We want to build a palletising robot arm, complete with its stand and a gripper for cartons. The buyers are contract packers and drinks depots who run their own lines and pay for their own repairs. Their fitters must be able to swap any motor with the arm still standing, and change the gear grease without taking joints apart. Plan on 400 a year.

It has to carry 210 kg, gripper included, at 2,654 mm from the slewing axis to the wrist centre, and serve pallets all the way round, so a full circle. It lifts two cartons at a time, side by side: each 270 mm wide, 540 deep, 155 to 195 high and up to 19 kg. Many lids are only tucked shut and open if the carton hangs from them, and the cartons are stacked tight against each other. Some infeeds slope, so the hand has to tilt. We can shape the end of the infeed to suit the gripper. I need 400 lifts an hour, repeatable to ±0.5 mm, and nothing may drop if power or air fails. Existing cells want the arm's mounting face 1,000 mm above the floor, on a stand within 1.2 m square, bolted to concrete. Sites move machines with a 2-tonne truck, so keep the whole thing under 1,800 kg.

Buyers own other tools, so the hand needs an ISO 9409-1-125-6-M10 flange. The control cabinet is bought separately and feeds 200 V servos; air is 6 bar. Halls are full of carton dust: IP54. We have the usual machine builder's shop, with machining, gear cutting, sheet metal, welding, painting and assembly, and suppliers for castings, forgings, extrusions, mouldings, rubber, heat treatment, grinding and electronics.

The designer's answer:

**What the load does to a 2.65 m arm**

The payload weighs 210 × 9.81 = 2,060 N. With the shoulder axis (J2) 300 mm ahead of the slewing axis (J1), it acts 2.354 m from J2: 4.85 kNm. The links about double that, to an estimated 10 kNm. Every kilogram at the wrist therefore costs 23 Nm at J2, and this decides most of the layout.

The links are 1,160 mm from shoulder to elbow, then 200 mm up and 1,177 mm along to the wrist. In one straight line they span 300 + 1,160 + √(200² + 1,177²) = 2,654 mm, though the arm leans only 80° forward.

**Main choices**

| Question | Taken | Rejected, and why |
|---|---|---|
| Arm | six axes in series | four axes with parallel links: the hand stays level and can't follow a sloping infeed |
| Holding up the arm | gas spring inside the lower arm | bare drive: 10 kNm against 4.9 rated; counterweight: 5.7 kNm at 0.5 m needs 1,160 kg |
| Wrist motors | behind the elbow | in the wrist: two 11 kg motors would sit 1.3 m further out and take 0.3 of the 0.4 kNm that J2 has to spare |
| Full circle | swinging stop dog | fixed post: 56 mm of post and 60 mm of striker at 275 mm radius cost 24° |
| Gripping | forks below, presses above | suction hangs the carton on its lid; side clamps need gaps between cartons |
| Stand | braced tube frame | solid concrete of 920 × 920 × 970 mm weighs about 2 t |

**Shoulder and spring**

The spring pushes with 30 kN or more between a pin 215 mm below J2 and one 800 mm up the arm. At the full 80° lean its lever is 191 mm, so it gives 30 × 0.191 = 5.7 kNm. Its lever shrinks faster than the load does, so the worst case is at mid-lean. There the drive is left with an estimated 4.5 kNm.

**Drives**

Reducers are bought cycloidal units whose own bearings carry the joints. J1 to J3 share one 5.5 kW motor type (35 Nm), and J4 to J6 one 2.5 kW type (12 Nm). J2 and J3 share a reducer. Buyers thus stock two motors.

| Axis | Steady load | Rated / peak, Nm | Motor torque × ratio, Nm | Speed |
|---|---|---|---|---|
| J1 | none; vertical | 4,900 / 12,250 | 35 × 180 = 6,300 | 115°/s |
| J2 | about 4,500 Nm | 4,900 / 12,250 | 35 × 186 = 6,510 | 105°/s |
| J3 | about 3,600 Nm | 4,900 / 12,250 | 35 × 185 = 6,475 | 113°/s |
| J4 | 2,060 N up to 0.68 m off axis | 1,400 / 3,500 | 12 × 148 = 1,776 | 140°/s |
| J5 | up to 0.70 m | 1,440 / 3,900 | 12 × 151.5 = 1,818 | 133°/s |
| J6 | up to 0.38 m | 780 / 1,960 | 12 × 110 = 1,320 | 200°/s |

The motor can deliver more than each reducer's rating, so the controller limits torque.

**Slewing with cables through the middle**

J1's reducer is hollow. Its motor stands beside the axis and drives a 24:116 gear pair ahead of the 37.3:1 reducer. The pair's 0.08 mm backlash at 145 mm radius shrinks to 0.04 mm at full reach. A 90 mm bore takes the cable trunk, and a mast holds the trunk straight so that 555 mm of it lies on the axis.

The stop dog rocks 25° each way between buffers and stops the turret 2° past the full turn. At J1's peak torque it takes 12,250 / 0.275 = 45 kN. A crash at speed bends the dog, which is a replaceable plate. Whether it still stops the loaded arm must be worked out, and the dog thickened if not.

**Three shafts in one forearm**

Spur pairs in the elbow housing turn three concentric tubes. The outer drives J4, the middle J5 through mitre gears, and the inner J6 through mitre gears and three spur gears in the wrist fork. The price is that turning J4 disturbs J5 and J6, and J5 disturbs J6; the controller corrects this.

The forearm is 144 mm across at its root with a 14 mm wall. The payload alone bends it to 2,060 N × 1.0 m / 170 cm³ = 12 MPa.

**Forks that let go**

Six tines on a 320 mm air-driven slide reach 318 mm under the cartons, 48 mm past their centre of gravity. The cartons therefore rest stably even with the presses open, as long as the hand tilts no more than 16° (friction 0.3). The outer tines end 266 mm from the middle, inside the 540 mm pair. A fixed stripper plate holds the cartons back while the tines withdraw. The infeed must end in a comb, with a slot for a tine every 104 mm, over 40 mm deep.

Two presses push down with 754 N each. Counting friction on the tines only, at 0.3, the grip holds 0.3 × (1,508 + 373) / 38 = 15 m/s² against 11.6 from J1 at full speed, with the cartons' centre 0.23 m beyond the wrist at full reach. At the presses' rated 630 N it is only 12.9, and braking comes on top, so the grip in the hardest stop is still to be worked out, and J1 slowed under load if it falls short.

**Materials and processes at 400 a year**

This volume pays for patterns and core boxes, but not for die-casting tools.

| Pieces | Material | Process and what it asks |
|---|---|---|
| Base, neck ring, turret, lower arm, wrist body | ductile iron | sand-cast with cores; 3 mm left on machined faces |
| Elbow housing, forearm, wrist fork | aluminium A356 | sand-cast; steel washers or a ring under fully tightened heads |
| Stand | mild steel S235 | sawn tube and cut plate, welded; robot's seat skimmed afterwards |
| Gears | 16MnCr5 | hobbed, case-hardened, ground |
| Shafts, tubes, spring pins | 42CrMo4 | turned; splines hobbed on shafts, shaped in the tubes |
| Gripper plates and tines | aluminium 6061-T6 | laser-cut, drilled in jigs |
| Sheet covers, brackets | mild steel S235 | laser-cut, some bent |
| Gaskets, press facings | foam, NBR | die-cut |

Iron serves where stiffness matters and the mass sits near J2. The wrist body is iron because its neck is too slender for cast aluminium.

**Bought parts, cables and air**

Motors, reducers, mitre gears, bearings, seals, gas spring, rails, cylinders and valves are bought. Power, signals and air enter at sealed sockets on the base. The harness rises through J1, loops past J2 and J3, and runs along the forearm to the gripper. Each motor has its own plugs.

Every motor has a brake. The gripper's valves stay where they are without current, and a non-return valve keeps the air in.

**Assembly and service**

The J1 reducer goes into the turret, the turret onto the neck ring and base, and this column onto two pins on the stand. The J2 drive, lower arm with empty spring, elbow, wrist gears, forearm, wrist and gripper follow. The spring is charged last.

Each motor comes off with four screws. At J2 and J3 a further screw in the motor's shaft is reached through a plug on the axis. With the arm upright the gas spring's rod covers the plug at J2, so the arm has to lean about 20° for that job. A dead motor can't lean it: the 52 mm input shaft must then come out with the motor, through the reducer's 53 mm bore and the turret's 100 mm hole, which is to be tried. The arm must be propped first, because the brake leaves with the motor. A prop can slip, so J2 and J3 must get locks that bolt across the joint at whatever angle it stopped and hold it both ways; for the wrist motors the hand must hang at its lowest, let down on a hoist if the motor is dead. Grease is changed through threaded plugs.

**Check against the brief**

| Target | Verdict |
|---|---|
| 210 kg | not yet shown with the hand hanging: J2 is at an estimated 4.5 of 4.9 kNm before the longer forearm and thicker buttress, so the links must be weighed, and the spring's weaker push in a cold hall counted. Missed with the hand held out level: at J5's limit the load acts 0.70 m further out, and J2 needs 4.5 + 2.06 × 0.70 = 5.9 kNm, J3 3.6 + 1.4 = 5.0. Both must get a larger reducer, its rating and ratio worked out with the added weight |
| 2,654 mm reach | missed by 18 mm: at 80° lean the wrist gets to 300 + 1,142 + 1,194 = 2,636 mm. The forearm, or the wrist's neck, must grow by 19 mm: 300 + 1,142 + √(200² + 1,196²) = 2,655 mm. By itself this lets the hand's swing about J5 run a fork and the stripper into the J2 reducer and the turret, so length and swing must be worked out together |
| Full circle | met, ±180° |
| Tilting hand | met, J5 ±130° |
| Cartons 155 to 195 mm high | met; presses close from 200 to 150 mm above the tines |
| Cartons never hang from lids, tight stacking | met sideways; the side behind the cartons must be free. The presses put 754 N on each carton; to be tested |
| 400 lifts an hour (9 s) | planned cycle 7.6 s; to be tested |
| ±0.5 mm | to be tested; no encoders at the joints' outputs |
| Nothing drops | provided for: J2's brake holds 72 × 186 = 13.4 kNm, against 11.4 with the hand level and the spring empty; to be tested |
| Mounting face at 1,000 mm | met: foot 19 + post 950 + top 31 mm |
| Stand within 1.2 m | met, 1,028 mm over the feet; the pull on their sixteen M20 anchors in the concrete must still be worked out |
| Under 1,800 kg | met by estimate, about 1,500 kg as drawn; the changes asked for must fit into the other 300 |
| Flange, 200 V, 6 bar | met: six M10 on 125 mm, 160 mm rim, 80 mm recess; 200 V motors; cylinders sized at 6 bar |
| IP54 | to be tested |
| Motor swap, grease change | grease change met, with plugs to fill and drain every gear room; motor swap missed until J2 and J3 have their locks; at J2 with the arm upright, drawing the shaft out with the motor is still to be tried |

Trade-offs, all of them still open:

- The trunk twists 180° over 555 mm, or 324°/m, so it is a wearing part. Its life must be tested, and the straight run lengthened if it wears too fast.
- The buffers at J2 and J3 are only for slow overruns. They, their stop blocks and the lugs they strike must be resized to catch the loaded arm at full speed, with the travel of both joints kept.
- The elbow housing's buttress may see 60 MPa in hard moves, about its fatigue limit. It gets the first strain gauges, and must be thickened until they read well below that limit; J2 carries the added weight.
- The tines are 39 mm thick at the stripper, so with the hand level the cartons drop about 40 mm on release. Tests with full cartons must show whether that is gentle enough; if not, the tines must be made thinner.

**What could still let the arm fall**

The model that follows has none of the changes asked for above. Locks, stops, buttress, reducers, forearm and anchors all hold up its release.

design.py (build123d, millimetres) builds the pieces and their assembly, and ends with product, the parts list, where each made piece names the folder of its shop programs. Its other words: bodies: what moves as one, the first standing still; joins: how the copies of a body hold; joints: a tree, each at 0 in the pose drawn; stops: copies that meet at the end of a range; loops: pins that close a linkage; couples: gears, screws, belts and cables; followers: pushed along until they touch; order: each copy with the way it comes from, and how far; show: about six seconds of the product at work; stands: false if it is held, hung or bolted down; mounted: what a wall, door or bench holds; pushed: stays until it is moved on; carries: the load of its use; yearly: how many are made in a year; spec: the ratings, loads, sizes and flows of such a product; drives: what moves each axis; tools: tool points with their payload; harnesses: wires and cables with their ends, holds and runs, cut to length; tolerances: datums, sizes and fits that matter, by piece. Part 1 of 6:

FILE: design.py
"""Six-axis industrial robot, 210 kg payload and 2,654 mm reach, on a pedestal, with a fork gripper for cartons."""
from collections import defaultdict, namedtuple
from contextlib import contextmanager
from functools import cache
from math import acos, asin, atan2, cos, degrees, hypot, pi, radians, sin, sqrt, tan

from build123d import *


# ---------------------------------------------------------------- kinds of sizes
X, Y, Z = Vector(1, 0, 0), Vector(0, 1, 0), Vector(0, 0, 1)
# A turned piece along z from `start`: steps (diameter, up to z) outside and inside, grooves (diameter, from z, width), chamfer,
# and cones (least diameter, at z) that lead a seal's lip onto a step.
Round = namedtuple("Round", "start outside inside grooves edge cones", defaults=((), (), 0.5, ()))
# Holes whose mouths lie at `points` and look along `way`: "drill", "ream", "tap" (depth of full thread) or "flat" (counterbore); `sink` is a countersink's diameter.
Holes = namedtuple("Holes", "points way d depth kind pitch sink", defaults=("drill", 0, 0))
# A milled face or bore: its floor lies at `at` and looks along `way`. `size` is a diameter or (width, height, corner radius),
# `high` how far it is cleared above the floor, `core` the diameter that is open as cast, `mouth` the height of its lead-in, `flare` the slope of its wall.
Seat = namedtuple("Seat", "at way size high core mouth flare", defaults=(0, 0, 0))
Keyway = namedtuple("Keyway", "width height length depth")  # DIN 6885; depth in the shaft
Gasket = namedtuple("Gasket", "wide high radius rim thick room")  # a flat frame; its cover seats on metal and squeezes it to `room`


def polar(radius, angle):
    return radius * cos(radians(angle)), radius * sin(radians(angle))


def circle(radius, count, first=0.0, about=(0, 0)):
    return [tuple(a + b for a, b in zip(about, polar(radius, first + k * 360 / count))) for k in range(count)]


def corners(a, b, about=(0, 0)):
    return [(about[0] + i * a, about[1] + j * b) for i, j in ((1, 1), (-1, 1), (-1, -1), (1, -1))]


def on_x(x, points):
    return [(x, y, z) for y, z in points]


def on_y(y, points):
    return [(x, y, z) for x, z in points]


def on_z(z, points):
    return [(x, y, z) for x, y in points]


def recess(gasket, at, way):
    return Seat(tuple(Vector(at) - way * gasket.room), way, (gasket.wide + 1, gasket.high + 1, gasket.radius), gasket.room)


# ---------------------------------------------------------------- axes and pose
PEDESTAL_HIGH = 1000
SHOULDER_OUT, SHOULDER_UP = 300, 650
LOWER_ARM, ELBOW_RISE, FOREARM, HAND_LENGTH = 1160, 200, 1177, 240
BASE_TURN, ARM_LEAN, FOREARM_DIP = 4, -2, 49
SHOULDER = (SHOULDER_OUT, SHOULDER_UP)
J3_RANGE = (-92, 72)
DRIVE_RATINGS = {1: (4900, 12250, 115), 2: (4900, 12250, 105), 3: (4900, 12250, 113), 4: (1400, 3500, 140), 5: (1440, 3900, 133), 6: (780, 1960, 200)}  # N m rated and peak, degrees a second
RATIOS = {1: 37.3, 2: 186, 3: 186, 4: 72, 5: 101, 6: 81}  # of the reducers

# ---------------------------------------------------------------- standard parts
PITCH = {3: 0.5, 4: 0.7, 5: 0.8, 6: 1, 8: 1.25, 10: 1.5, 12: 1.75, 16: 2, 20: 2.5}
CLEAR = {3: 3.4, 4: 4.5, 5: 5.5, 6: 6.6, 8: 9, 10: 11, 12: 13.5, 16: 17.5, 20: 22}
HEADS = {3: (5.5, 2.5), 4: (7, 3), 5: (8.5, 4), 6: (10, 5), 8: (13, 6), 10: (16, 8), 12: (18, 10), 16: (24, 14), 20: (30, 17)}  # ISO 4762: head, key
# All ball bearings have C3 clearance; their shafts are k5 and their housings at most 0.01 tight, which together take no more than the least of it.
BEARINGS = {"6703 2RS": (17, 23, 4), "6903": (17, 30, 7), "6903 2RS": (17, 30, 7), "6907 2RS": (35, 55, 10), "6910 2RS": (50, 72, 12), "6812": (60, 78, 10), "6830": (150, 190, 20)}
NEEDLE_BEARING = (35, 42, 20)  # drawn cup HK3520, DIN 618
SEALS = {"Sleeve": (100, 120, 12), "J3": (52, 68, 8), "J4": (50, 72, 8), "J4 front": (55, 72, 8), "J5": (35, 42, 4), "J5 front": (40, 47, 4), "J6": (17, 23, 3), "Wrist": (60, 78, 7)}  # shaft, bore, width
SEAL_PRESS = 0.08  # of the rim in its bore
SEAL_SLOPE = tan(radians(20))  # DIN 3760 and ISO 3601: of the cone over which a lip or an O-ring is pushed
# DIN 471: thickness, groove, slot, lug, back, plier hole, gap
SHAFT_CLIPS = {15: (1, 14.3, 1.1, 3.6, 2.2, 1.7, 3.3), 17: (1, 16.2, 1.1, 3.8, 2.3, 1.7, 3.3), 35: (1.5, 33, 1.6, 5.6, 3.9, 2.5, 5), 45: (1.75, 42.5, 1.85, 6.7, 4.7, 2.5, 6), 50: (2, 47, 2.15, 6.9, 5.1, 2.5, 6.3)}
BORE_CLIPS = {30: (1.2, 31.4, 1.3, 4.8, 3, 2, 5.5), 72: (2.5, 75, 2.65, 7.8, 6.4, 3, 9.6)}  # DIN 472, likewise
KEYS = {5: Keyway(5, 5, 14, 3), 6: Keyway(6, 6, 14, 3.5), 8: Keyway(8, 7, 32, 4), 10: Keyway(10, 8, 50, 5)}
PLUGS = {10: (1, 8, 14, 3, 5), 20: (1.5, 14, 25, 4, 10)}  # DIN 908: pitch, length, collar, its height, key
SEALING_RINGS = {8: (8.2, 12, 1), 10: (10.2, 14, 1), 20: (20.2, 24, 1.5)}  # DIN 7603: bore, outside, thickness
# Captive on the screws that are drawn fully tight on aluminium: 45 kN in an M10 press 205 MPa into it, 28 kN in an M8 170 MPa.
HARD_WASHERS = {8: (17, 2), 10: (20, 2)}
TAPER_PLUG = (14, 1.5, 10, 7)  # DIN 906: thread, pitch, length, key
SUNK_HEAD, SUNK_KEYS, SINKS = 2.24, {6: 4, 8: 5}, {6: 13.5, 8: 18}  # ISO 10642: head in diameters, key, countersink
PANEL_NUTS = {12: (1, 17, 4), 16: (1, 19, 2.5), 20: (1.5, 24, 3)}  # pitch, key, height
CORD, GLAND_DEEP, GLAND_WIDE = 3, 2.3, 4  # O-rings and their grooves: squeezed 23%, filled 77%
CLAMPS = {"trunk": (34, 60, 28), "arm": (26.5, 44, 23), "motor": (16, 26, 16), "tool": (14, 26, 16), "deck": (11.5, 26, 16), "hose": (9, 26, 16), "cable": (5.4, 26, 16)}  # bore, height, screws from the middle
CLAMP_LONG, EARTH_TAG = 30, 1
SHEET, STRIP, PLATE, THICK_PLATE = 3.04, 4.76, 6.35, 9.53
PILOT_PLAY, DOWEL_SLIP = 0.02, 10.03  # taken off the spigots of motors and reducers, whose bores are gauged to H7; the hole that slides over a dowel
SPIGOT_ROOM = 0.2  # before the end of a spigot, so that the flange round it takes the screws' force
PIN_SLIP = 16.03  # likewise, over the pins of the base and the striker
# What a pilot centres is clocked by a diamond pin, DIN 6321 C. Its lands lie across the radius, so that a hole of 10.03 may be 0.08 nearer or further; friction carries the torque
CLOCK_SHANK, CLOCK_DEEP, CLOCK_LAND, CLOCK_POSITION = 6, 11, 2.5, 0.05
CLOCKING_PIN = Round(-9, [(CLOCK_SHANK + 0.015, 0), (9.99, 10)], cones=[(8.5, 10)])
HOLD_D = CLEAR[6]  # holes by which large pieces are screwed to the mill's table
ZERO_PIN = 6  # a reamed hole on each side of every joint: a gauge with two pins enters both only at the mastering angle
STOCK, LEAD_IN = 3, 1  # machining allowance on castings, chamfer of milled bores
EDGE_BREAK = 0.3  # of the cut edges that a hand meets; it is left to the programs
BACKLASH, SPLINE_LASH = 0.04, 0.02  # thinning of each tooth; after hardening the flanks go to a gear grinder, whose stock is left out
Teeth = namedtuple("Teeth", "module count start end thinned", defaults=(BACKLASH,))

# ---------------------------------------------------------------- pedestal
PEDESTAL_WIDE, TOP_THICK, TOP_SKIM, TOP_HOLE = 920, 31.75, 0.75, 420
POST, BEAM, SILL, BRACE = (152.4, 152.4, 7.94, 12), (76.2, 139.7, 6.35, 9), (76.2, 101.6, 4.76, 8), (57.15, 57.15, 3.2, 5)  # width, height, wall, radius
FOOT_WIDE, FOOT_THICK, FOOT_ANCHORS = 260, 19.05, corners(102, 102)
POST_AT, BAY = (PEDESTAL_WIDE - POST[0]) / 2, PEDESTAL_WIDE - 2 * POST[0]
TOP_UNDER = PEDESTAL_HIGH + TOP_SKIM - TOP_THICK
POST_LONG, BRACE_LONG = TOP_UNDER - FOOT_THICK, BAY * sqrt(2)
BAY_HIGH = BAY + BRACE[0] * sqrt(2)

# ---------------------------------------------------------------- base
BASE_HIGH, BASE_WIDE, BASE_CORNER, FOOT_HIGH, PAD_HIGH = 203, 620, 120, 25, 42
BASE_FLARE = [(288, 22), (267, 62), (240, 140), (225, BASE_HIGH + STOCK)]  # radius, height
BASE_HOLLOW = [(268, 22), (248, 62), (222, 135), (212, 158)]
BASE_BOLTS = corners(250, 165) + corners(165, 250)
# A round and a diamond pin, DIN 6321 B and C, locate the base; the diamond's lands lie across the line between them and take up 0.1 of error in their pitch
BASE_PINS, PIN_LAND = [(288, 110), (-288, -110)], 3.5
LOCATING_PIN = Round(-12, [(12.02, 0), (15.99, 22)], cones=[(13, 22)])
BOX_HALF, BOX_END, BOX_HIGH, BOX_WALL, BOX_FLOOR = 128, -438, 175, 24, 12
BOX_HATCH, BOX_LEDGE = (-418, -266), -133  # the opening's ends; how far the floor reaches in
HATCH_AT = (0, sum(BOX_HATCH) / 2)
BOX_SCREWS = corners(116, 79, HATCH_AT)
BOX_GASKET, SOCKET_GASKET = Gasket(222, 166, 16, 7, 6, 4), Gasket(152, 126, 16, 7, 6, 4)  # foam
COVER_HALF, COVER_FRONT, COVER_DROP = 126, -250, 133
SOCKET_FACE, SOCKET_AT, SOCKET_PLATE, SOCKET_WINDOW, SOCKET_PITCH = -123, (-338, 98), (182, 146), (138, 112), 51
SOCKET_SCREWS, AIR_INLET = corners(83, 36, (0, -12)), (-SOCKET_PITCH, 36)  # on the socket plate, whose y points down
# Upright heavy-duty housings, 24B with six bays, 16B with four, and 6B: length, cut-out, place
BULKHEADS = {"Power": (140, 108, (0, 0)), "Wrist power": (113, 82, (SOCKET_PITCH, -12)), "Signal": (80, 48, (-SOCKET_PITCH, -26))}
BULKHEAD_WIDE, BULKHEAD_CUT, BULKHEAD_FLANGE, BULKHEAD_BACK = 43, 35, 4, -14
BULKHEAD_SCREWS = {name: corners(16, long / 2 - 5) for name, (long, _, _) in BULKHEADS.items()}
SOCKET_PLATE_HOLES = [Holes([(x + a, y + b, PLATE) for name, (_, _, (x, y)) in BULKHEADS.items() for a, b in BULKHEAD_SCREWS[name]], Z, 4, PLATE, "tap")]
BOARD_AT, BOARD_SIZE, BOARD_SCREWS, BOARD_LIFT = (54, -370), (84, 70), corners(37, 30), 10
BATTERY_AT, BATTERY_SCREWS = (-40, -370), [(0, -32), (0, 32)]
BASE_CLAMP, BASE_EARTH = (0, -148), (-72, -292)
BOX_BACK, BOX_BACK_THICK, TRUNK_HOLE, TRUNK_HIGH = -176, 14, 44, BOX_FLOOR + CLAMPS["trunk"][1] / 2  # a wall shuts the box off from the open base
# The turret's striker throws a dog from one buffered horn of the base to the other, so J1 makes a full turn and is stopped 2 degrees beyond it.
# The stop holds the drive's peak torque, 45 kN at the striker; a crash at speed bends the dog, which is then renewed
DOG_PIVOT, DOG_SWING, DOG_HALF, DOG_THICK, DOG_NECK, DOG_FLANK, DOG_LONG = (0, 269, 90), 25, 28, 25.4, (18.4, 134), 42, 180
DOG_HOLES = [Holes([(0, 0, DOG_THICK)], Z, 25, DOG_THICK + 1, "ream")]
DOG_SCREW = Round(-59, [(20, -32), (24.95, 28), (36, 44)])  # ISO 7379 25 x 60, sunk into its boss
HORN_PAD, HORN_PAD_AT, HORN_PAD_SCREWS, HORN_OUT = (64, 32, 20), 80, [(-20, 0), (20, 0)], 120  # the buffer's size, and its place along the dog
HORN_FACES = [Plane(DOG_PIVOT, (s * sin(radians(DOG_SWING)), 0, cos(radians(DOG_SWING))), (-s * cos(radians(DOG_SWING)), 0, sin(radians(DOG_SWING)))) for s in (-1, 1)]
HORN_FACES = [Plane(face.from_local_coords((HORN_PAD_AT, 0, -DOG_HALF - HORN_PAD[2])) + Y * 13, face.x_dir, face.z_dir) for face in HORN_FACES]
NECK_SCREWS, NECK_DOWEL, NECK_PILOT = circle(208, 16, 13.5), [polar(208, 92.25)], 350
BASE_SEATS = [
    Seat((0, (BOX_END + BASE_WIDE / 2) / 2, 0), -Z, (BASE_WIDE + 24, BASE_WIDE / 2 - BOX_END + 24, 10), STOCK),
    Seat((0, 0, BASE_HIGH), Z, 466, STOCK, 330),
    Seat((0, 0, BASE_HIGH - 8), Z, NECK_PILOT, 8, 338, 8),
    Seat((0, -347, BOX_HIGH), Z, (2 * BOX_HALF + 16, 200, 10), STOCK),
    recess(BOX_GASKET, (*HATCH_AT, BOX_HIGH), Z)]
BASE_HOLDS = [Holes(on_z(BASE_HIGH + STOCK, [polar(190, 90 + s * a) for s in (-1, 1) for a in (25, 45, 90, 135)]), Z, HOLD_D, 50), Holes(on_z(FOOT_HIGH, corners(*BASE_PINS[0])), Z, HOLD_D, 30)]
BASE_HOLES = [
    Holes(on_z(PAD_HIGH + 2, BASE_BOLTS), Z, 40, 2, "flat"),
    Holes(on_z(0, BASE_BOLTS), -Z, CLEAR[20], PAD_HIGH + 1),
    Holes(on_z(0, BASE_PINS), -Z, PIN_SLIP, FOOT_HIGH + 1, "ream"),
    Holes(on_z(BASE_HIGH, NECK_SCREWS), Z, 12, 18, "tap"),
    Holes(on_z(BASE_HIGH, NECK_DOWEL), Z, 10, 15, "ream"),
    Holes(on_z(BOX_HIGH, BOX_SCREWS), Z, 6, 10, "tap"),
    Holes(on_x(SOCKET_FACE, [(SOCKET_AT[0] + a, SOCKET_AT[1] - b) for a, b in SOCKET_SCREWS]), -X, 6, 10, "tap"),
    Holes(on_z(0, [(BOARD_AT[0] + a, BOARD_AT[1] + b) for a, b in BOARD_SCREWS]), -Z, 3, BOX_FLOOR, "tap"),
    Holes(on_z(0, [(BATTERY_AT[0] + a, BATTERY_AT[1] + b) for a, b in BATTERY_SCREWS]), -Z, 4, BOX_FLOOR, "tap"),
    Holes(on_z(0, [(s * CLAMPS["trunk"][2], BASE_CLAMP[1]) for s in (-1, 1)] + [BASE_EARTH]), -Z, 6, BOX_FLOOR, "tap"),
    Holes([(232, 0, 173)], X, ZERO_PIN, 12, "ream"),
    Holes([(240, 0, 149)], X, 6, 12, "tap"),
    *[Holes([tuple(face.from_local_coords(point)) for point in HORN_PAD_SCREWS], face.z_dir, 6, 11, "tap") for face in HORN_FACES],
    Holes([DOG_PIVOT], Y, 20, -DOG_SCREW.start, "tap"),
    Holes([DOG_PIVOT], Y, 25, -DOG_SCREW.outside[0][1], "ream")]
TOP_SEATS = [Seat((0, -64, TOP_THICK - TOP_SKIM), Z, (BASE_WIDE + 10, 758, 10), TOP_SKIM)]
TOP_VENTS = Holes(on_z(TOP_THICK, corners(POST_AT, POST_AT)), Z, HOLD_D, TOP_THICK + 1)
TOP_HOLES = [Holes(on_z(TOP_THICK - TOP_SKIM, BASE_BOLTS), Z, 20, TOP_THICK, "tap"), Holes(on_z(TOP_THICK - TOP_SKIM, BASE_PINS), Z, 12, TOP_THICK, "ream")]

# ---------------------------------------------------------------- J1; heights from the mounting face
NECK_R, NECK_FLANGE, NECK_BODY_R, NECK_LUG, NECK_TOP, NECK_WEB = 224, 236, 192, 256, 274, 240
J1_FACE, J1_PILOT, J1_FLANGE, J1_BODY, J1_SEAT, J1_TOP = 268, 300, 500, 380, 308, 380  # hollow reducer
J1_CARRIER_SCREWS, J1_CASE_SCREWS, GEAR_SCREWS, SLEEVE_SCREWS = circle(120, 18), circle(228, 24, 7.5), circle(64, 6), circle(60, 4, 45)
J1_DOWEL = [polar(120, 10)]
# New grease goes in on top of the turret and drives the old down through the reducer, into a sump in its carrier and out through the neck ring
J1_SUMP, J1_PASSAGES, DRAIN_R, DRAIN_ANGLE, DRAIN_HIGH = (170, 3), 3, 76, 70, 254
J1_DRAIN = ((*polar(NECK_BODY_R + 1, DRAIN_ANGLE), DRAIN_HIGH), Vector(*polar(1, DRAIN_ANGLE)))
NECK_SEATS = [
    Seat((0, 0, BASE_HIGH - 6), -Z, 366, STOCK, 280),
    Seat((0, 0, BASE_HIGH), -Z, 470, 9, -(NECK_PILOT - 0.16)),  # a negative core stands as a spigot
    Seat((0, 0, NECK_WEB), -Z, 280, STOCK, 80),
    Seat((0, 0, NECK_WEB + 6), -Z, 99, 6, 90, flare=SEAL_SLOPE),  # leads the sleeve's O-ring in from below
    Seat((0, 0, NECK_TOP), Z, 396, STOCK, 280),
    Seat((0, 0, NECK_LUG), Z, 452, 2, -2 * (NECK_BODY_R + 2)),
    Seat((0, 0, J1_FACE), Z, J1_PILOT, 9, 80, 6),
    Seat((0, 0, NECK_WEB - 1), Z, 100, 29, 90, 29)]
NECK_HOLES = [
    Holes(on_z(BASE_HIGH, NECK_SCREWS), -Z, CLEAR[12], NECK_LUG - BASE_HIGH + 1),
    Holes(on_z(BASE_HIGH, NECK_DOWEL), -Z, DOWEL_SLIP, 16, "ream"),
    Holes(on_z(J1_FACE, J1_CARRIER_SCREWS), Z, CLEAR[16], J1_FACE - NECK_WEB + 1),
    Holes(on_z(J1_FACE, J1_DOWEL), Z, CLOCK_SHANK, CLOCK_DEEP, "ream"),
    Holes(on_z(NECK_WEB, SLEEVE_SCREWS), -Z, 6, 11, "tap"),
    Holes(J1_DRAIN[:1], J1_DRAIN[1], TAPER_PLUG[0], TAPER_PLUG[2], "tap", TAPER_PLUG[1]),
    Holes(J1_DRAIN[:1], J1_DRAIN[1], 12, NECK_BODY_R - DRAIN_R),
    Holes(on_z(J1_FACE, [polar(DRAIN_R, DRAIN_ANGLE)]), Z, 12, J1_FACE - DRAIN_HIGH + 3)]
SLEEVE_RING, SLEEVE_TOP = 254, 462
SLEEVE = Round(NECK_WEB - 6, [(136, NECK_WEB), (99.95, SLEEVE_TOP)], [(90, SLEEVE_TOP)], [(100 - 2 * GLAND_DEEP, SLEEVE_RING - GLAND_WIDE / 2, GLAND_WIDE)], 1.5, [(95, SLEEVE_TOP)])
SLEEVE_HOLES = [Holes(on_z(NECK_WEB - 6, SLEEVE_SCREWS), -Z, CLEAR[6], 7)]
CENTRE_TEETH, J1_PINION_TEETH = Teeth(2.5, 116, 390, 416), Teeth(2.5, 24, 50, 80)
CENTRE_GEAR = Round(390, [(295, 416), (158, 422), (150.01, 442)], [(146, 395), (106, 432), (143, 442)], edge=1)
CENTRE_GEAR_HOLES = [Holes(on_z(432, GEAR_SCREWS), Z, CLEAR[8], 38)]
J1_PINION = Round(8, [(50, 50), (65, 80)], [(35, 66), (43, 80)])
END_WASHER = Round(0, [(42, 5)], [(CLEAR[8], 5)])
J1_MOTOR_ANGLE, J1_MOTOR_FACE = 190, 468
J1_MOTOR_AT = polar(CENTRE_TEETH.module * (CENTRE_TEETH.count + J1_PINION_TEETH.count) / 2, J1_MOTOR_ANGLE)

# ---------------------------------------------------------------- servomotors and the J2 and J3 reducers
Motor = namedtuple("Motor", "square corner flange body cap_d cap pilot screw_r screw shaft_d shaft key plug")
MAIN_PLUG, POWER_PLUG, SIGNAL_PLUG = (46, 90, 40, 16), (28, 64, 23, 12), (15, 40, 12, 9)  # M40, M23 and M12: diameter, length, thread, its length
MAIN_MOTOR = Motor(176, 36, 20, 225, 84, 60, 114.3, 100, 12, 35, 65, 10, MAIN_PLUG)
WRIST_MOTOR = Motor(128, 20, 12, 160, 76, 45, 110, 72.5, 8, 24, 45, 8, POWER_PLUG)
SHAFT_SHOULDER = 8
RV_PILOT, RV_FLANGE, RV_BODY, RV_RING, RV_SEAT, RV_LONG = 200, 316, 274, 34, 58, 108  # depths from the output face
RV_CASE_SCREWS, RV_CARRIER_SCREWS = circle(148, 24, 7.5), circle(74, 16, 11.25)
RV_DOWEL, RV_RECESS = [(89, 0)], (80, 12)  # clocking hole and centring recess of the output face
RV_INPUT = Round(SHAFT_SHOULDER, [(52, 111)], [(35, 65), (9, 111)], cones=[(48, SHAFT_SHOULDER)])

# ---------------------------------------------------------------- turret
TURRET_UNDER, DECK_TOP, DRUM_R, DRUM_TOP = 288, 355, 212, 452
TURRET_DISC = [(268, TURRET_UNDER), (285, 296), (285, 310), (262, 346), (DRUM_R, 350)]  # radius, height
TURRET_HOLLOW = [(253, 270), (253, 305), (187, 305), (187, 342), (192, 348), (192, 386), (156, 392), (156, 421), (92, 421), (92, 439), (53, 439), (53, 480)]
DECK = (-230, 75, 250)  # rear, front, half width
APRON = (170, 300, 36, (235, -20))  # under the cheek: length, width, radius, middle
CHEEK_SIDE, CHEEK_RIM, J2_MOTOR_FACE, J2_FACE = -216, 62, -46, 96  # along y
CHEEK_ROWS = [(CHEEK_SIDE - STOCK, 160), (-110, 164), (-20, 173), (CHEEK_RIM, 178)]  # y, radius of the cup
CHEEK_FOOT, THROAT_R = [(76, 504), (76, 330), (255, 316), (300, 343), (366, 436)], 30
CUP_MOUTH, CUP_SLANT, CUP_R = -115, (0.27, 1, -0.55), 140
CHEEK_HOLLOW = [(215, 375), (290, 375), (338, 443), (338, 470), (215, 470)]
CHEEK_BOSS = (SHOULDER_OUT, -5, 829)  # the turret stands on it for milling
CHEEK_CORE = [(96, 352), (270, 352), (330, 470), (250, 486), (96, 486)]
TURRET_PLATE = [(76, 372), (150, 360), (150, 342), (297, 342), (364, 437), (364, 502), (76, 502)]
PLATE_SCREWS = [(92, 490), (160, 490), (228, 490), (296, 490), (352, 445), (285, 360), (200, 360), (92, 385), (92, 440)]
PLATE_TAP = Holes([(240, 413, PLATE)], Z, 6, PLATE, "tap")
PLATE_BOLTS = corners(20, 16, (164, 431))
STOP_R, STOP_HALF, STOP_THICK, STOP_FLANK, BUFFER_LONG = 207, 19, 34, 10, 52  # stop blocks: radius, half width, thickness, flank angle; length of their buffers
J2_STOP_ANGLE, J3_STOP_ANGLE, J3_STOP_R = 20, 183, 222  # from the arm's line, forward
J2_LUGS = [(120.5, 1), (-60.5, -1)]  # angle of each striking face from the vertical, side on which its metal lies
SPRING_DROP, SPRING_TOP, SPRING_Y, EYE_WIDE, PIN_D = 215, (-50, 800), 168, 44, 40
SPRING_FOOT = (SHOULDER_OUT, SHOULDER_UP - SPRING_DROP)
EYE_NEAR, EYE_FAR = SPRING_Y - EYE_WIDE / 2 - 0.5, SPRING_Y + EYE_WIDE / 2 + 0.5
TURRET_CLAMPS = [((40, 160, J1_MOTOR_FACE), Y), ((115, 300, DECK_TOP), X)]  # seat, way of the cable
CLAMP_PADS = [((18, 142, J1_MOTOR_FACE), 120, 76, 60), ((115, 275, DECK_TOP), 44, 130, 36)]  # under them: middle, length, width, height
# The mast holds the trunk upright over the sleeve, so that 555 of its length lie along J1; it stays clear of the lower arm when that leans back
MAST, MAST_BEND, MAST_AT, MAST_HOLES, MAST_CLAMP = (76, 82, 270), 10, (0, 52, J1_MOTOR_FACE), [(-22, 66), (22, 66)], (0, 0, 252)  # width, foot, height
MAST_TAPS = Holes([tuple(Vector(MAST_CLAMP) + X * s * CLAMPS["trunk"][2]) for s in (-1, 1)], -Y, 6, PLATE, "tap")
CHEEK_RIB, CHEEK_RIB_AT, CHEEK_RIB_THICK = [(84, 496), (170, 496), (112, 606), (100, 606)], -140, 12
TIE_PLATE, TIE_PLATE_AT, TIE_PLATE_SCREWS, TIE_SLOTS = (94, 34), (-110, -245, 369), [(16, 7), (36, 7)], [(-34, 0), (-18, 0)]  # for the user's own cables
MOTOR_GUARD, MOTOR_GUARD_AT, MOTOR_GUARD_HOLES = (44, 36, 205), (16, -96), [(-11, 26), (11, 26)]  # down the J1 motor's side: width, foot, length
MOTOR_GUARD_SCREWS = [(MOTOR_GUARD_AT[0] + a, MOTOR_GUARD_AT[1] + b) for a, b in MOTOR_GUARD_HOLES]
STAND_AT, STAND_HIGH, STAND_WIDE, STAND_FOOT = (32, -112), 152, 76, 48
STAND_SCREWS, STAND_CLAMP = [(-20, 0), (20, 0)], (0, STRIP, STAND_HIGH - 26)
STAND_TAPS = Holes([tuple(Vector(STAND_CLAMP) + Z * s * CLAMPS["motor"][2]) for s in (-1, 1)], Y, 6, STRIP, "tap")
STRIKER_SCREWS, STRIKER_DOWELS, STRIKER_SEAT = [polar(269, a) for a in (-22, -16, 16, 22)], [polar(269, a) for a in (-10, 10)], 296
GUARD, GUARD_AT, GUARD_LIFT, GUARD_SCREWS = (84, 94, 22), -94, 40, [(-70, -30), (-70, 30)]  # over the J2 motor's encoder plug
STAND_HOLES, GUARD_HOLES = [(a, STAND_FOOT / 2 + b) for a, b in STAND_SCREWS], [(a - GUARD_AT, GUARD[1] / 2 + b) for a, b in GUARD_SCREWS]
BRACKET_HOLES = [(-208, DECK[2], 331), (60, 274, 331)]  # on both sides, for the fork-lift brackets
LIFTING_HOLES = [(x, s * y) for x, y in ((-212, 140), (0, 232)) for s in (-1, 1)]  # for DIN 580 eyebolts; with J2 at -60 and J3 folded the weight hangs between them
RISER_ANGLE, RISER_TUBE, RISER_BEND, RISER_RUNS, RISER_SEAT = 228, (12.7, 2.1), 35, (38, 195, 26), 12  # diameter and wall; straight lengths
RISER_AT, RISER_WAY = (*polar(DRUM_R, RISER_ANGLE), 402), Vector(*polar(1, RISER_ANGLE))
STAY, STAY_HOLES = (76, 48, 250), [(-22, 26), (22, 26)]  # width, foot, height
SADDLE_HIGH, SADDLE_SCREWS = 195, [(-20, 0), (20, 0)]
STAY_TAPS = Holes([(a, STRIP, SADDLE_HIGH) for a, _ in SADDLE_SCREWS], Y, 6, STRIP, "tap")
STAY_PLANE = Plane(RISER_WAY * (DRUM_R - RISER_SEAT + RISER_RUNS[0] + RISER_BEND + RISER_TUBE[0] / 2 + STRIP) + Z * DECK_TOP, Z.cross(RISER_WAY), Z)
# J1 is filled to the level plug and then gets 1.05 litres more, so that pinion and centre gear dip into the grease; the bearing above them is sealed
LEVEL_WAY = Vector(*polar(1, 245))
TURRET_PLUGS = [((-70, 90, DRUM_TOP - 1), Z), ((SHOULDER_OUT - 112, J2_MOTOR_FACE, SHOULDER_UP), -Y), (tuple(LEVEL_WAY * (DRUM_R + 10) + Z * 382), LEVEL_WAY)]  # J1 inlet, J2 inlet, J1 level
TURRET_SEATS = [
    Seat((0, 0, J1_SEAT), -Z, J1_FLANGE + 4, STOCK, 366),
    Seat((0, 0, 346), -Z, J1_BODY, 38, 372, 38),
    Seat((0, 0, 442), -Z, 190, 21, 182, 21),
    Seat((0, 0, 444), -Z, 178, 5, 100),
    Seat((0, 0, 456), -Z, 120, 12, 104, 12),
    Seat((262, 0, STRIKER_SEAT), -Z, (84, 250, 10), 11.5),
    Seat((*J1_MOTOR_AT, J1_MOTOR_FACE), Z, (190, 190, 10), STOCK),
    Seat((*J1_MOTOR_AT, J1_MOTOR_FACE - 6), Z, MAIN_MOTOR.pilot, 6, 70, 6),
    *[Seat(at, Z, (long + 10, wide + 10, 10), STOCK) for at, long, wide, _ in CLAMP_PADS],
    Seat((SHOULDER_OUT, J2_FACE - RV_SEAT, SHOULDER_UP), Y, RV_FLANGE + 4, STOCK, 260),
    Seat((SHOULDER_OUT, 8, SHOULDER_UP), Y, RV_BODY, 30, 266, 30),
    Seat((SPRING_FOOT[0], EYE_NEAR, SPRING_FOOT[1]), Y, 100, STOCK),
    Seat((SPRING_FOOT[0], EYE_NEAR - 55, SPRING_FOOT[1]), Y, PIN_D, 55, 0, 55),
    Seat((220, CHEEK_SIDE, 440), -Y, (312, 168, 10), STOCK),
    Seat((261, CHEEK_SIDE, 354), -Y, (230, 30, 10), STOCK),
    Seat((SHOULDER_OUT, J2_MOTOR_FACE, SHOULDER_UP), -Y, 244, STOCK, 100),
    Seat((SHOULDER_OUT, J2_MOTOR_FACE + 6, SHOULDER_UP), -Y, MAIN_MOTOR.pilot, 6, 100, 6)]
TURRET_HOLDS = [Holes(on_z(DECK_TOP, [(-185, -234), (-185, 234)]), Z, HOLD_D, 50), Holes(on_z(TURRET_UNDER, [polar(261, 45), polar(261, -68)]), -Z, HOLD_D, 60)]
TURRET_HOLES = [
    Holes(on_z(J1_SEAT, J1_CASE_SCREWS), -Z, 12, 21, "tap"),
    Holes(on_z(STRIKER_SEAT, STRIKER_SCREWS), -Z, 12, 20, "tap"),
    Holes(on_z(STRIKER_SEAT, STRIKER_DOWELS), -Z, 16, 21, "ream"),
    Holes(on_z(J1_MOTOR_FACE, circle(MAIN_MOTOR.screw_r, 4, 45, J1_MOTOR_AT)), Z, 12, 16, "tap"),
    *[Holes([tuple(Vector(at) + way.cross(Z) * s * CLAMPS["arm"][2]) for s in (-1, 1)], Z, 6, 12, "tap") for at, way in TURRET_CLAMPS],
    *[Holes([tuple(Vector(at) + point) for point in points], Z, 6, 12, "tap") for at, points in ((MAST_AT, MAST_HOLES), (TIE_PLATE_AT, TIE_PLATE_SCREWS))],
    Holes(on_z(DRUM_TOP, [(STAND_AT[0] + a, STAND_AT[1] + b) for a, b in STAND_SCREWS]), Z, 6, 12, "tap"),
    Holes(on_y(J2_FACE - RV_SEAT, [(SHOULDER_OUT + a, SHOULDER_UP + b) for a, b in RV_CASE_SCREWS]), Y, 10, 17, "tap"),
    Holes(on_y(EYE_NEAR - 55, [SPRING_FOOT]), Y, 12, 21, "tap"),
    Holes(on_y(J2_MOTOR_FACE, circle(MAIN_MOTOR.screw_r, 4, 45, SHOULDER)), -Y, 12, 16, "tap"),
    Holes(on_y(CHEEK_RIM - 40, [circle(205, 1, 90 - angle - 8 * hand, SHOULDER)[0] for angle, hand in J2_LUGS]), -Y, 12, 20, "tap"),
    Holes(on_y(CHEEK_SIDE, PLATE_SCREWS), -Y, 6, 10, "tap"),
    Holes(on_y(CHEEK_SIDE, PLATE_BOLTS), -Y, 12, 19, "tap"),
    *[Holes([(x, s * y, z) for x, y, z in BRACKET_HOLES], Y * s, 16, 28, "tap") for s in (-1, 1)],
    Holes(on_z(DECK_TOP, LIFTING_HOLES), Z, 16, 28, "tap"),
    Holes([(0, TURRET_DISC[1][0], 303)], Y, ZERO_PIN, 10, "ream"),
    Holes([(SHOULDER_OUT - CHEEK_ROWS[-1][1], 45, SHOULDER_UP)], -X, ZERO_PIN, 11, "ream"),
    *[Holes([tuple(Vector(at) + way * 3)], way, 18, 3, "flat") for at, way in TURRET_PLUGS[:1]],
    Holes([tuple(STAY_PLANE.from_local_coords(point)) for point in STAY_HOLES], Z, 6, 12, "tap"),
    Holes([RISER_AT], RISER_WAY, RISER_TUBE[0] + 0.1, RISER_SEAT),
    Holes([RISER_AT], RISER_WAY, 8, 60),
    *[Holes([at], way, 10, 9, "tap", 1) for at, way in TURRET_PLUGS],
    *[Holes([at], way, 6, deep) for (at, way), deep in zip(TURRET_PLUGS, (32, 33, 32))]]
STRIKER_INNER, STRIKER_OUTER, STRIKER_HALF, STRIKER_THICK, STRIKER_NOSE = 254, 296, 118, 22, (36, 60, 74)
STRIKER_SEATS = [Seat((STRIKER_INNER + 6, 0, 0), Z, (84, 2 * STRIKER_HALF + 12, 10), STOCK)]
STRIKER_HOLES = [Holes(on_z(-STRIKER_THICK, STRIKER_SCREWS), -Z, CLEAR[12], STRIKER_THICK + 1), Holes(on_z(-STRIKER_THICK, STRIKER_SCREWS), -Z, 20, 12, "flat"),
                 Holes(on_z(-STRIKER_THICK, STRIKER_DOWELS), -Z, PIN_SLIP, STRIKER_THICK + 1, "ream")]
FOOT_PIN = Round(EYE_NEAR - 55, [(PIN_D - 0.03, EYE_FAR), (56, EYE_FAR + 10)], [(13.5, EYE_FAR), (20, EYE_FAR + 10)], edge=1)

# ---------------------------------------------------------------- lower arm; z from J2 toward J3
ARM_SIDE, ARM_WALL, ARM_FAR_PADS = 70, 13, 272
# z, rear, front, far side, radii of the near front and far front edges
ARM_ROWS = [(20, -212, 250, 268, 24, 70), (180, -212, 248, 268, 26, 72), (290, -210, 206, 265, 52, 88), (430, -204, 172, 262, 66, 95), (590, -190, 141, 256, 76, 95),
            (740, -171, 125, 251, 80, 90), (870, -150, 124, 247, 78, 82), (980, -139, 134, 240, 56, 68), (1100, -144, 144, 214, 30, 50)]
ARM_REAR_RADII = (22, 50)
# z, near, rear, front and far wall, least inner radius: at the root the hub's full thickness runs out to both side walls
ARM_WALLS = [(20, 57, 28, 40, 24, 40), (200, 57, 28, 40, 22, 40), (290, 30, 20, 24, 16, 34), (380, *[ARM_WALL] * 4, 20), (1100, *[ARM_WALL] * 4, 12)]
HUB_R, HUB_NEAR, HUB_SEAT, HUB_FAR, HUB_ARCH = 163, 84, 120, 130, 118
ARM_SHOULDERS = {60: [(-260, 165), (-150, 30), (165, 25), (290, 150)], 280: [(-260, 215), (-80, 76), (78, 76), (290, 216)]}  # y: the arm's lower edge
HEAD_R, HEAD_NEAR, HEAD_FAR, HEAD_EDGE, HEAD_RELIEF, J3_FACE = 171, 95, 218, 46, 198, 87
ARM_WINDOWS = [((-84, 713), 138, 82, 34), ((-8, 424), 78, 110, 32)]  # middle, width, height, radius
ARM_PADS = [((-56, 863), 30, 68), ((8, 863), 30, 68), ((0, 337), 80, 32), ((-87, 653), 96, 28), ((-140, 449), 24, 98), ((94, 446), 20, 86), ((-118, 965), 22, 50)]
ARM_TAPS, ARM_ROOT_TAPS = corners(32, 18, (-24, 863)) + [(-119, 653), (-55, 653)], [(-24, 337), (24, 337)]
ARM_SMALL_TAPS, ARM_REAR_PAD = [(182, 218), (145, 176), (196, 132), (-184, 188), (-118, 952), (-118, 978), (-124, 840), (-124, 881)], (-220, 112, 430)
ARM_STOP_TAPS = [polar(215, 90 - J2_STOP_ANGLE + s * 32) for s in (-1, 1)]  # for stops that narrow the range; plugged
ARM_CLAMPS, ARM_EARTH = [(-70, 330), (-70, 610), (-70, 890)], (-20, 440)
PIN_SCREWS = circle(29, 3, 90)
TOP_PIN = Round(105, [(PIN_D - 0.17, ARM_FAR_PADS), (72, ARM_FAR_PADS + 8)], edge=1)
TOP_PIN_HOLES = [Holes(on_z(ARM_FAR_PADS + 8, PIN_SCREWS), Z, CLEAR[6], 9)]
STOP_SCREWS, STOP_SPIGOT, STOP_SUNK = [(0, -9), (0, 9)], 34, 10  # the spigot takes the blow off the screws
STOP_SEATS = [Seat((0, 0, 0), -Z, 76, STOP_SUNK, -(STOP_SPIGOT - 0.1))]
STOP_HOLES = [Holes(on_z(STOP_THICK, STOP_SCREWS), Z, CLEAR[8], STOP_THICK + STOP_SUNK + 1), Holes(on_z(STOP_THICK, STOP_SCREWS), Z, 14, 9, "flat"),
              *[Holes([(s * STOP_HALF, 0, STOP_THICK / 2 - 3)], Vector(s * cos(radians(STOP_FLANK)), -sin(radians(STOP_FLANK))), 6, 8, "tap") for s in (-1, 1)]]
STOPS = [((0, 0), STOP_R, J2_STOP_ANGLE), ((0, LOWER_ARM), J3_STOP_R, J3_STOP_ANGLE)]
ARM_PLUGS = [(0, HEAD_FAR - 1, LOWER_ARM + 90)]
AXIS_PLUGS = [(0, HUB_SEAT, 0), (0, HEAD_FAR - 1, LOWER_ARM)]  # let the old grease out, and a key in to the screw in the motor's shaft
ARM_SEATS = [
    Seat((0, J2_FACE, 0), -Y, RV_PILOT - 12, STOCK),
    Seat((0, J2_FACE, 0), -Y, RV_PILOT, 12, RV_PILOT - 8, 12),
    Seat((0, J3_FACE + RV_SEAT, LOWER_ARM), -Y, RV_FLANGE + 4, STOCK, 260),
    Seat((0, J3_FACE + RV_SEAT + 30, LOWER_ARM), -Y, RV_BODY, 30, 266, 30),
    *[Seat((x, ARM_FAR_PADS, z), Y, (84, 50, 10), STOCK) for x, z in ARM_CLAMPS],
    *[Seat(*on_y(ARM_SIDE + STOP_SUNK, circle(r, 1, 90 - angle, about)), -Y, STOP_SPIGOT, STOP_SUNK, 0, STOP_SUNK) for about, r, angle in STOPS],
    Seat(*on_y(ARM_FAR_PADS, [ARM_EARTH]), Y, 36, STOCK),
    Seat(*on_y(ARM_FAR_PADS, [SPRING_TOP]), Y, 92, STOCK)]
ARM_HOLDS = [Holes(on_y(HUB_NEAR, [(-100, -100), (100, -100)]), -Y, HOLD_D, 50), Holes(on_y(253, [(-120, 713), (-35, 713)]), Y, HOLD_D, 22)]
ARM_HOLES = [
    Holes(on_y(J2_FACE, RV_CARRIER_SCREWS), -Y, CLEAR[16], HUB_FAR - J2_FACE + 1),
    Holes(on_y(HUB_FAR, RV_CARRIER_SCREWS), Y, 26, HUB_FAR - HUB_SEAT, "flat"),
    Holes(on_y(J2_FACE, RV_DOWEL), -Y, CLOCK_SHANK, CLOCK_DEEP, "ream"),
    Holes(on_y(J3_FACE + RV_SEAT, [(a, LOWER_ARM + b) for a, b in RV_CASE_SCREWS]), -Y, 10, 17, "tap"),
    Holes(on_y(ARM_SIDE - 3, ARM_TAPS), -Y, 10, 17, "tap"),
    Holes(on_y(ARM_SIDE - 3, ARM_ROOT_TAPS), -Y, 10, 27, "tap"),
    Holes(on_y(ARM_SIDE - 3, ARM_SMALL_TAPS), -Y, 6, 12, "tap"),
    Holes([tuple(Vector(ARM_REAR_PAD) + Z * s * 18) for s in (-1, 1)], -X, 6, 10, "tap"),
    Holes([(-HUB_R, 107, 0), (-HEAD_R, 160, LOWER_ARM)], -X, ZERO_PIN, 10, "ream"),
    Holes([(0, 160, LOWER_ARM + HEAD_R)], Z, 10, 18, "tap"),  # for an eyebolt
    Holes(on_y(ARM_SIDE, ARM_STOP_TAPS), -Y, 20, 16, "tap", 1.5),
    Holes(on_y(ARM_SIDE + STOP_SUNK, [circle(r + b, 1, 90 - angle, about)[0] for about, r, angle in STOPS for _, b in STOP_SCREWS]), -Y, 8, 16, "tap"),
    Holes(on_y(ARM_FAR_PADS, [SPRING_TOP]), Y, PIN_D, ARM_FAR_PADS - 103),
    Holes(on_y(ARM_FAR_PADS, [(SPRING_TOP[0] + a, SPRING_TOP[1] - b) for a, b in PIN_SCREWS]), Y, 6, 13, "tap"),
    Holes(on_y(ARM_FAR_PADS, [(x + s * CLAMPS["arm"][2], z) for x, z in ARM_CLAMPS for s in (-1, 1)] + [ARM_EARTH]), Y, 6, 12, "tap"),
    Holes([(0, HEAD_FAR + 1, LOWER_ARM)], Y, 30, 2, "flat"),
    Holes([(0, HUB_FAR, 0)], Y, 30, HUB_FAR - HUB_SEAT, "flat"),
    Holes(AXIS_PLUGS, Y, 20, HUB_SEAT - J2_FACE, "tap", 1.5),
    Holes([(x, y + 2, z) for x, y, z in ARM_PLUGS], Y, 18, 2, "flat"),
    Holes(ARM_PLUGS, Y, 10, 24, "tap", 1)]
SPRING_TUBE, SPRING_BORE, SPRING_ROD, SPRING_BODY, SPRING_FULL = 108, 94, 50, 440, 1020  # gas spring

# ---------------------------------------------------------------- elbow; x along the forearm, z from J3 toward it
J3_MOTOR_FACE, ADAPTER_WIDE, ADAPTER_THICK, BARREL_R, BARREL_WEB = 30, 172, 10, 125, 62
BARREL_FACE, BARREL_CORE = J3_MOTOR_FACE + ADAPTER_THICK, 88
# axis: direction of its motor from the forearm's axis, teeth of its pinion and of its gear
WRIST_DRIVES = {4: (113, Teeth(2, 36, 69, 89), Teeth(2, 74, 70, 88)), 5: (28, Teeth(2, 40, 47, 67), Teeth(2, 60, 48, 66)), 6: (202, Teeth(2, 34, 23, 46), Teeth(2, 46, 29, 46))}
WRIST_MOTOR_AT = {axis: circle(pinion.count + gear.count, 1, angle, (0, ELBOW_RISE))[0] for axis, (angle, pinion, gear) in WRIST_DRIVES.items()}
GEARBOX_WALL, GEARBOX_LONG, GEARBOX_ROOM, ROOT_START, ROOT_FACE, ROOT_R = 24, 70, 94, 118, 160, 136
GEARBOX_POCKET = [(-112, 190), (-112, 275), (-10, 340), (62, 340), (112, 285), (0, 190)]  # keeps the walls even
# Between the motors a coved buttress leads the forearm's side moment from the gearbox's rear wall into the barrel; it runs out under the gearbox
BUTTRESS, BUTTRESS_COVE, BUTTRESS_TOE, BUTTRESS_SLOPE = [(-76, 93), (96, 93), (96, 138), (6, 138)], (13, 28), (0, -58, 106), 10  # cove: y of its corner, radius
ROOT_SCREWS, ROOT_DOWEL, CARRIER_D, CARRIER_FLOOR = circle(110, 16), [polar(110, 168.75)], 176, 146
ROOT_GLAND, CARRIER_DOWEL = ROOT_FACE - GLAND_DEEP, [(0, 70)]
JUNCTION, JUNCTION_AT, JUNCTION_FACE, JUNCTION_BACK = (102, 188), (143, -32), -67, 32
ELBOW_GASKET = Gasket(74, 162, 16, 7, 2, 1.6)
ELBOW_PLATE_SCREWS, ELBOW_SOCKETS = corners(43, 85) + [(-43, 0), (43, 0)], [(-6, 44), (-6, -44)]
J3_LUGS = [(-1.5, 1), (155.5, -1)]  # as J2_LUGS, from the forearm's direction
ELBOW_CLAMP, ELBOW_TOP = (52, 222, 272), (40, 45, 366)  # seats of the cable clamp and the cable arm
CABLE_ARM, CABLE_ARM_SCREWS = 140, [(0, -16), (0, 16)]

CABLE_ARM_HOLES = [Holes(on_z(THICK_PLATE, [(a - CABLE_ARM, b) for a, b in CABLE_ARM_SCREWS]), Z, 6, THICK_PLATE, "tap"), Holes(on_z(THICK_PLATE, CABLE_ARM_SCREWS), Z, CLEAR[6], 11)]
SHELF, SHELF_AT, SHELF_SCREWS = (94, 176), (64, -139, 214), [(-32, -78), (-32, 38)]
SHELF_CLAMP, GEARBOX_TAP = (4, -20), (40, -126, 312)
SHELF_HOLES = [Holes(on_z(THICK_PLATE, circle(CLAMPS["hose"][2], 2, 0, SHELF_CLAMP)), Z, 6, THICK_PLATE, "tap"), Holes(on_z(THICK_PLATE, SHELF_SCREWS), Z, CLEAR[6], 11)]
# Grease goes in between the wrist motors, passes all three meshes and leaves beside the gear carrier
ELBOW_PLUGS = [((0, 28, 150), -X), ((136, ROOT_R - 4, ELBOW_RISE + 21), Y)]
ELBOW_SEATS = [
    Seat((0, J3_FACE, 0), Y, RV_PILOT, 5, BARREL_CORE - 4, 5),
    Seat(ELBOW_CLAMP, Y, (84, 50, 10), STOCK),
    Seat((0, BARREL_FACE, 0), -Y, (ADAPTER_WIDE + 1, ADAPTER_WIDE + 1, 16), STOCK),
    Seat((JUNCTION_AT[0], JUNCTION_FACE, JUNCTION_AT[1]), -Y, (JUNCTION[0] + 8, JUNCTION[1] + 8, 10), STOCK),
    recess(ELBOW_GASKET, *on_y(JUNCTION_FACE, [JUNCTION_AT]), -Y),
    *[Seat((0, *at), -X, (WRIST_MOTOR.square + 4, WRIST_MOTOR.square + 4, 10), STOCK) for at in WRIST_MOTOR_AT.values()],
    *[Seat((GEARBOX_WALL + 1, *at), -X, WRIST_MOTOR.pilot, GEARBOX_WALL + 1, 100, GEARBOX_WALL + 1) for at in WRIST_MOTOR_AT.values()],
    Seat((ROOT_FACE, 0, ELBOW_RISE), X, 2 * ROOT_R + 2, STOCK, 150),
    Seat((ROOT_GLAND, 0, ELBOW_RISE), X, CARRIER_D + 2 * GLAND_WIDE, GLAND_DEEP, 156),
    Seat((CARRIER_FLOOR, 0, ELBOW_RISE), X, CARRIER_D, ROOT_GLAND - CARRIER_FLOOR, 156, ROOT_GLAND - CARRIER_FLOOR)]
ELBOW_WEB = Seat((0, BARREL_WEB, 0), -Y, 174, 2, 56)  # under the clamp ring
ELBOW_HOLES = [
    Holes(on_y(J3_FACE, RV_CARRIER_SCREWS), Y, CLEAR[16], J3_FACE - BARREL_WEB + 3),
    Holes(on_y(J3_FACE, RV_DOWEL), Y, CLOCK_SHANK, CLOCK_DEEP, "ream"),
    Holes([(-BARREL_R, 78, 0)], -X, ZERO_PIN, 10, "ream"),
    Holes(on_y(BARREL_FACE, circle(MAIN_MOTOR.screw_r, 4, 45)), -Y, 12, 22, "tap"),
    Holes(on_y(JUNCTION_FACE, [(JUNCTION_AT[0] + a, JUNCTION_AT[1] + b) for a, b in ELBOW_PLATE_SCREWS]), -Y, 5, 10, "tap"),
    Holes(on_x(0, [p for at in WRIST_MOTOR_AT.values() for p in circle(WRIST_MOTOR.screw_r, 4, 45, at)]), -X, 8, 13, "tap"),
    Holes(on_x(ROOT_FACE, [(a, ELBOW_RISE + b) for a, b in ROOT_SCREWS]), X, 10, 26, "tap"),
    Holes(on_x(ROOT_FACE, [(a, ELBOW_RISE + b) for a, b in ROOT_DOWEL]), X, 10, 15, "ream"),
    Holes([tuple(Vector(ELBOW_CLAMP) + X * s * CLAMPS["arm"][2]) for s in (-1, 1)], Y, 6, 12, "tap"),
    Holes([tuple(Vector(ELBOW_TOP) + (a, b, 0)) for a, b in CABLE_ARM_SCREWS], Z, 6, 12, "tap"),
    Holes([tuple(Vector(SHELF_AT) + (a, 0, b)) for a, b in SHELF_SCREWS], -Y, 6, 10, "tap"),
    Holes([GEARBOX_TAP], -Y, 6, 9, "tap"),
    *[Holes([tuple(Vector(at) + way * 4)], way, 18, 4, "flat") for at, way in ELBOW_PLUGS],
    *[Holes([at], way, 10, 9, "tap", 1) for at, way in ELBOW_PLUGS],
    *[Holes([at], way, 6, deep) for (at, way), deep in zip(ELBOW_PLUGS, (GEARBOX_WALL + 1, 42))]]
# The adapter's stub reaches through the housing's web into the reducer's own recess, and so centres the J3 motor on it
ADAPTER_END = J3_FACE - J3_MOTOR_FACE + RV_RECESS[1] - 1
ADAPTER_RING, ADAPTER_SEAL = ADAPTER_END - 5, ADAPTER_END - SEALS["J3"][2]
ADAPTER = Round(0, [(227, ADAPTER_THICK), (120, 16), (RV_RECESS[0] - PILOT_PLAY, ADAPTER_END)], [(MAIN_MOTOR.pilot, 6), (60, ADAPTER_SEAL), (SEALS["J3"][1], ADAPTER_END)],
                [(RV_RECESS[0] - 2 * GLAND_DEEP, ADAPTER_RING - GLAND_WIDE / 2, GLAND_WIDE)], 0.8)
ADAPTER_HOLES = [Holes(on_z(0, circle(MAIN_MOTOR.screw_r, 4, 45)), -Z, CLEAR[12], ADAPTER_THICK + 1)]
CLAMP_RING = (173, 112)  # steel under the J3 screws' heads: 115 kN each press 190 MPa into the housing

# ---------------------------------------------------------------- forearm and its three shafts; lengths from the wrist motors' face
ROOT_THICK, TUBE_R, TUBE_WALL, TUBE_END, DRUM_START, DRUM_END, DRUM_D, J4_PILOT = 18, (72, 68), 14, 790, 808, 905, 210, 164
FOREARM_FLANGES, DRUM_SCREWS = (132, 103), circle(92, 12, 15)  # radii at the elbow and at the drum
FOREARM_CLAMPS, FOREARM_PAD = (300, 700), 78  # on the far side
FOREARM_SEATS = [
    Seat((ROOT_FACE, 0, 0), -X, 280, STOCK, 100),
    Seat((ROOT_FACE + 6, 0, 0), -X, CARRIER_D + 0.1, 6, 104, 6),
    Seat((DRUM_START + 6, 0, 0), X, 180, STOCK, 96),
    Seat((TUBE_END - STOCK - 1, -112, 0), X, (24, 80, 10), DRUM_START - TUBE_END + 2 * STOCK + 1),  # flat on the rim
    Seat((DRUM_START, 0, 0), X, 224, 9, -(J4_PILOT - 0.12))]
FOREARM_BACKS = [Seat((ROOT_FACE + ROOT_THICK, 0, 0), X, 280, STOCK, -198), Seat((TUBE_END, 0, 0), -X, 224, STOCK, -162)]  # under the washers
FOREARM_HOLES = [
    Holes(on_x(ROOT_FACE, ROOT_SCREWS), -X, CLEAR[10], ROOT_THICK + 4),
    Holes(on_x(ROOT_FACE, ROOT_DOWEL), -X, DOWEL_SLIP, ROOT_THICK + 4, "ream"),
    Holes(on_x(ROOT_FACE + 6, CARRIER_DOWEL), -X, 10.2, 15),
    Holes(on_x(DRUM_START, DRUM_SCREWS), X, CLEAR[10], DRUM_START - TUBE_END + 3),
    Holes(on_y(FOREARM_PAD, [(x, s * CLAMPS["hose"][2]) for x in FOREARM_CLAMPS for s in (-1, 1)]), Y, 6, 10, "tap")]
DRUM_SEAL = 828  # a wall with a lip seal shuts the J4 grease room off from the forearm
J4_INPUT_SEAL, J4_INPUT_END = 926, 930  # and a second one from the J5 shaft; both are met blind, so their lips stand 3 clear of the splines that pass them
DRUM = Round(DRUM_START, [(DRUM_D, DRUM_END)], [(J4_PILOT + 2 * GLAND_WIDE, DRUM_START + GLAND_DEEP), (J4_PILOT, 816), (55, DRUM_SEAL), (SEALS["J4 front"][1], DRUM_SEAL + SEALS["J4 front"][2]), (J4_PILOT, DRUM_END)],
             [(DRUM_D - 3, 828, 3)], 1)
DRUM_PLUG, J4_OUTLET = ((DRUM_D / 2 - 2, 0, 843), X), ((-96, 0, 943), -X)
DRUM_SIDE_HOLES = [Holes([(DRUM_D / 2, *DRUM_PLUG[0][1:])], X, 18, 2, "flat"), Holes(DRUM_PLUG[:1], X, 10, 9, "tap", 1), Holes(DRUM_PLUG[:1], X, 6, 23)]
DRUM_FLAT, DRUM_ZERO = Seat((-114, 0, 880), Z, (24, 80, 10), 25), Holes([(-102, 0, 892)], -X, ZERO_PIN, 10, "ream")
DRUM_HOLES = [Holes(on_z(DRUM_END, DRUM_SCREWS), Z, CLEAR[10], DRUM_END - DRUM_START + 1)]
J4_BEARINGS, CARRIER_CLIPS = (108, 140), (120, 137.35)
# The forearm shuts the carrier in, but seats on the housing alone; an O-ring in the carrier's rim keeps the grease out of the forearm
CARRIER_FACE, CARRIER_RING = ROOT_FACE + 6 - SPIGOT_ROOM, CARRIER_FLOOR + 5.5
GEAR_CARRIER = Round(106, [(96, CARRIER_FLOOR), (CARRIER_D - 0.04, CARRIER_FACE)], [(71.99, CARRIER_FACE)],
                     [*((75, x, 2.65) for x in CARRIER_CLIPS), (CARRIER_D - 2 * GLAND_DEEP, CARRIER_RING - GLAND_WIDE / 2, GLAND_WIDE)], 0.8)
GEAR_CARRIER_HOLES = [Holes(on_z(CARRIER_FACE, CARRIER_DOWEL), Z, 10, 14.5, "ream")]
# A ball bearing locates the J5 gear, and a needle bearing further along its hub holds it square to the meshes.
# A ring in the J4 gear's recess holds the ball bearing's outer ring against its shoulder; its screws are reached through the J5 gear
J5_BEARINGS, RETAINER, RETAINER_SCREWS = (76, 120), (88, 50), circle(38, 4, 45)
J5_BEARING_END, J5_SEAL_END, J5_JOURNAL_END = J5_BEARINGS[0] + BEARINGS["6907 2RS"][2], 145, 152
NEEDLE_RACE, NEEDLE_SEAT = NEEDLE_BEARING[0] - 0.01, NEEDLE_BEARING[1] - 0.02  # h6 and N6, for the HK3520; the lip seal shares both
J4_GEAR = Round(70, [(152, 88), (68, 101), (55, 108), (50.01, 168), (43, 180), (48.75, 208)],
                [(RETAINER[0] + 1, J5_BEARINGS[0]), (54.99, J5_BEARING_END), (49, 99), (43, J5_BEARINGS[1] - 1), (NEEDLE_SEAT, J5_SEAL_END), (36, 208)], [(47, 152, 2.15)],
                cones=[(46, 168)])
J4_GEAR_HOLES = [Holes(on_z(J5_BEARINGS[0], RETAINER_SCREWS), -Z, 4, 12, "tap")]
J5_GEAR = Round(48, [(124, 66), (40, J5_BEARINGS[0]), (35.01, J5_BEARING_END + 1), (NEEDLE_RACE, J5_JOURNAL_END), (29.3, 214), (34, 248)],
                [(30, 66), (26, 69), (23, 72), (20, 243), (22.99, 248)], [(33, J5_BEARING_END, 1.6), (31.4, 50.7, 1.3)], cones=[(31.5, J5_JOURNAL_END)])
J5_GEAR_HOLES = [Holes(on_z(J5_GEAR.start, RETAINER_SCREWS), -Z, 9, 19)]
J6_GEAR = Round(29, [(96, 46)], [(15, 46)])
J6_DRIVE_SHAFT = Round(26, [(14.99, 46), (17.005, 254), (13, 266), (16.8, 288)], (), [(14.3, J6_GEAR.start - 1.1, 1.1), (16.2, 66, 1.1)], 0.3, [(14.8, 254)])
PINIONS = {axis: Round(SHAFT_SHOULDER, [(44, t.start), (t.module * (t.count + 2), t.end)], [(24, 46), (36, t.end)] if t.end > 46 else [(24, 46)]) for axis, (_, t, _) in WRIST_DRIVES.items()}
# axis: tube's diameter and wall, its ends, and module, teeth and length of its involute splines
TUBES = {4: (53.975, 5.56, 180, 824, 1.25, 37, 28), 5: (38.1, 4.76, 214, 793, 1, 32, 34), 6: (20.637, 3.96, 266, 739, 0.8, 19, 22)}
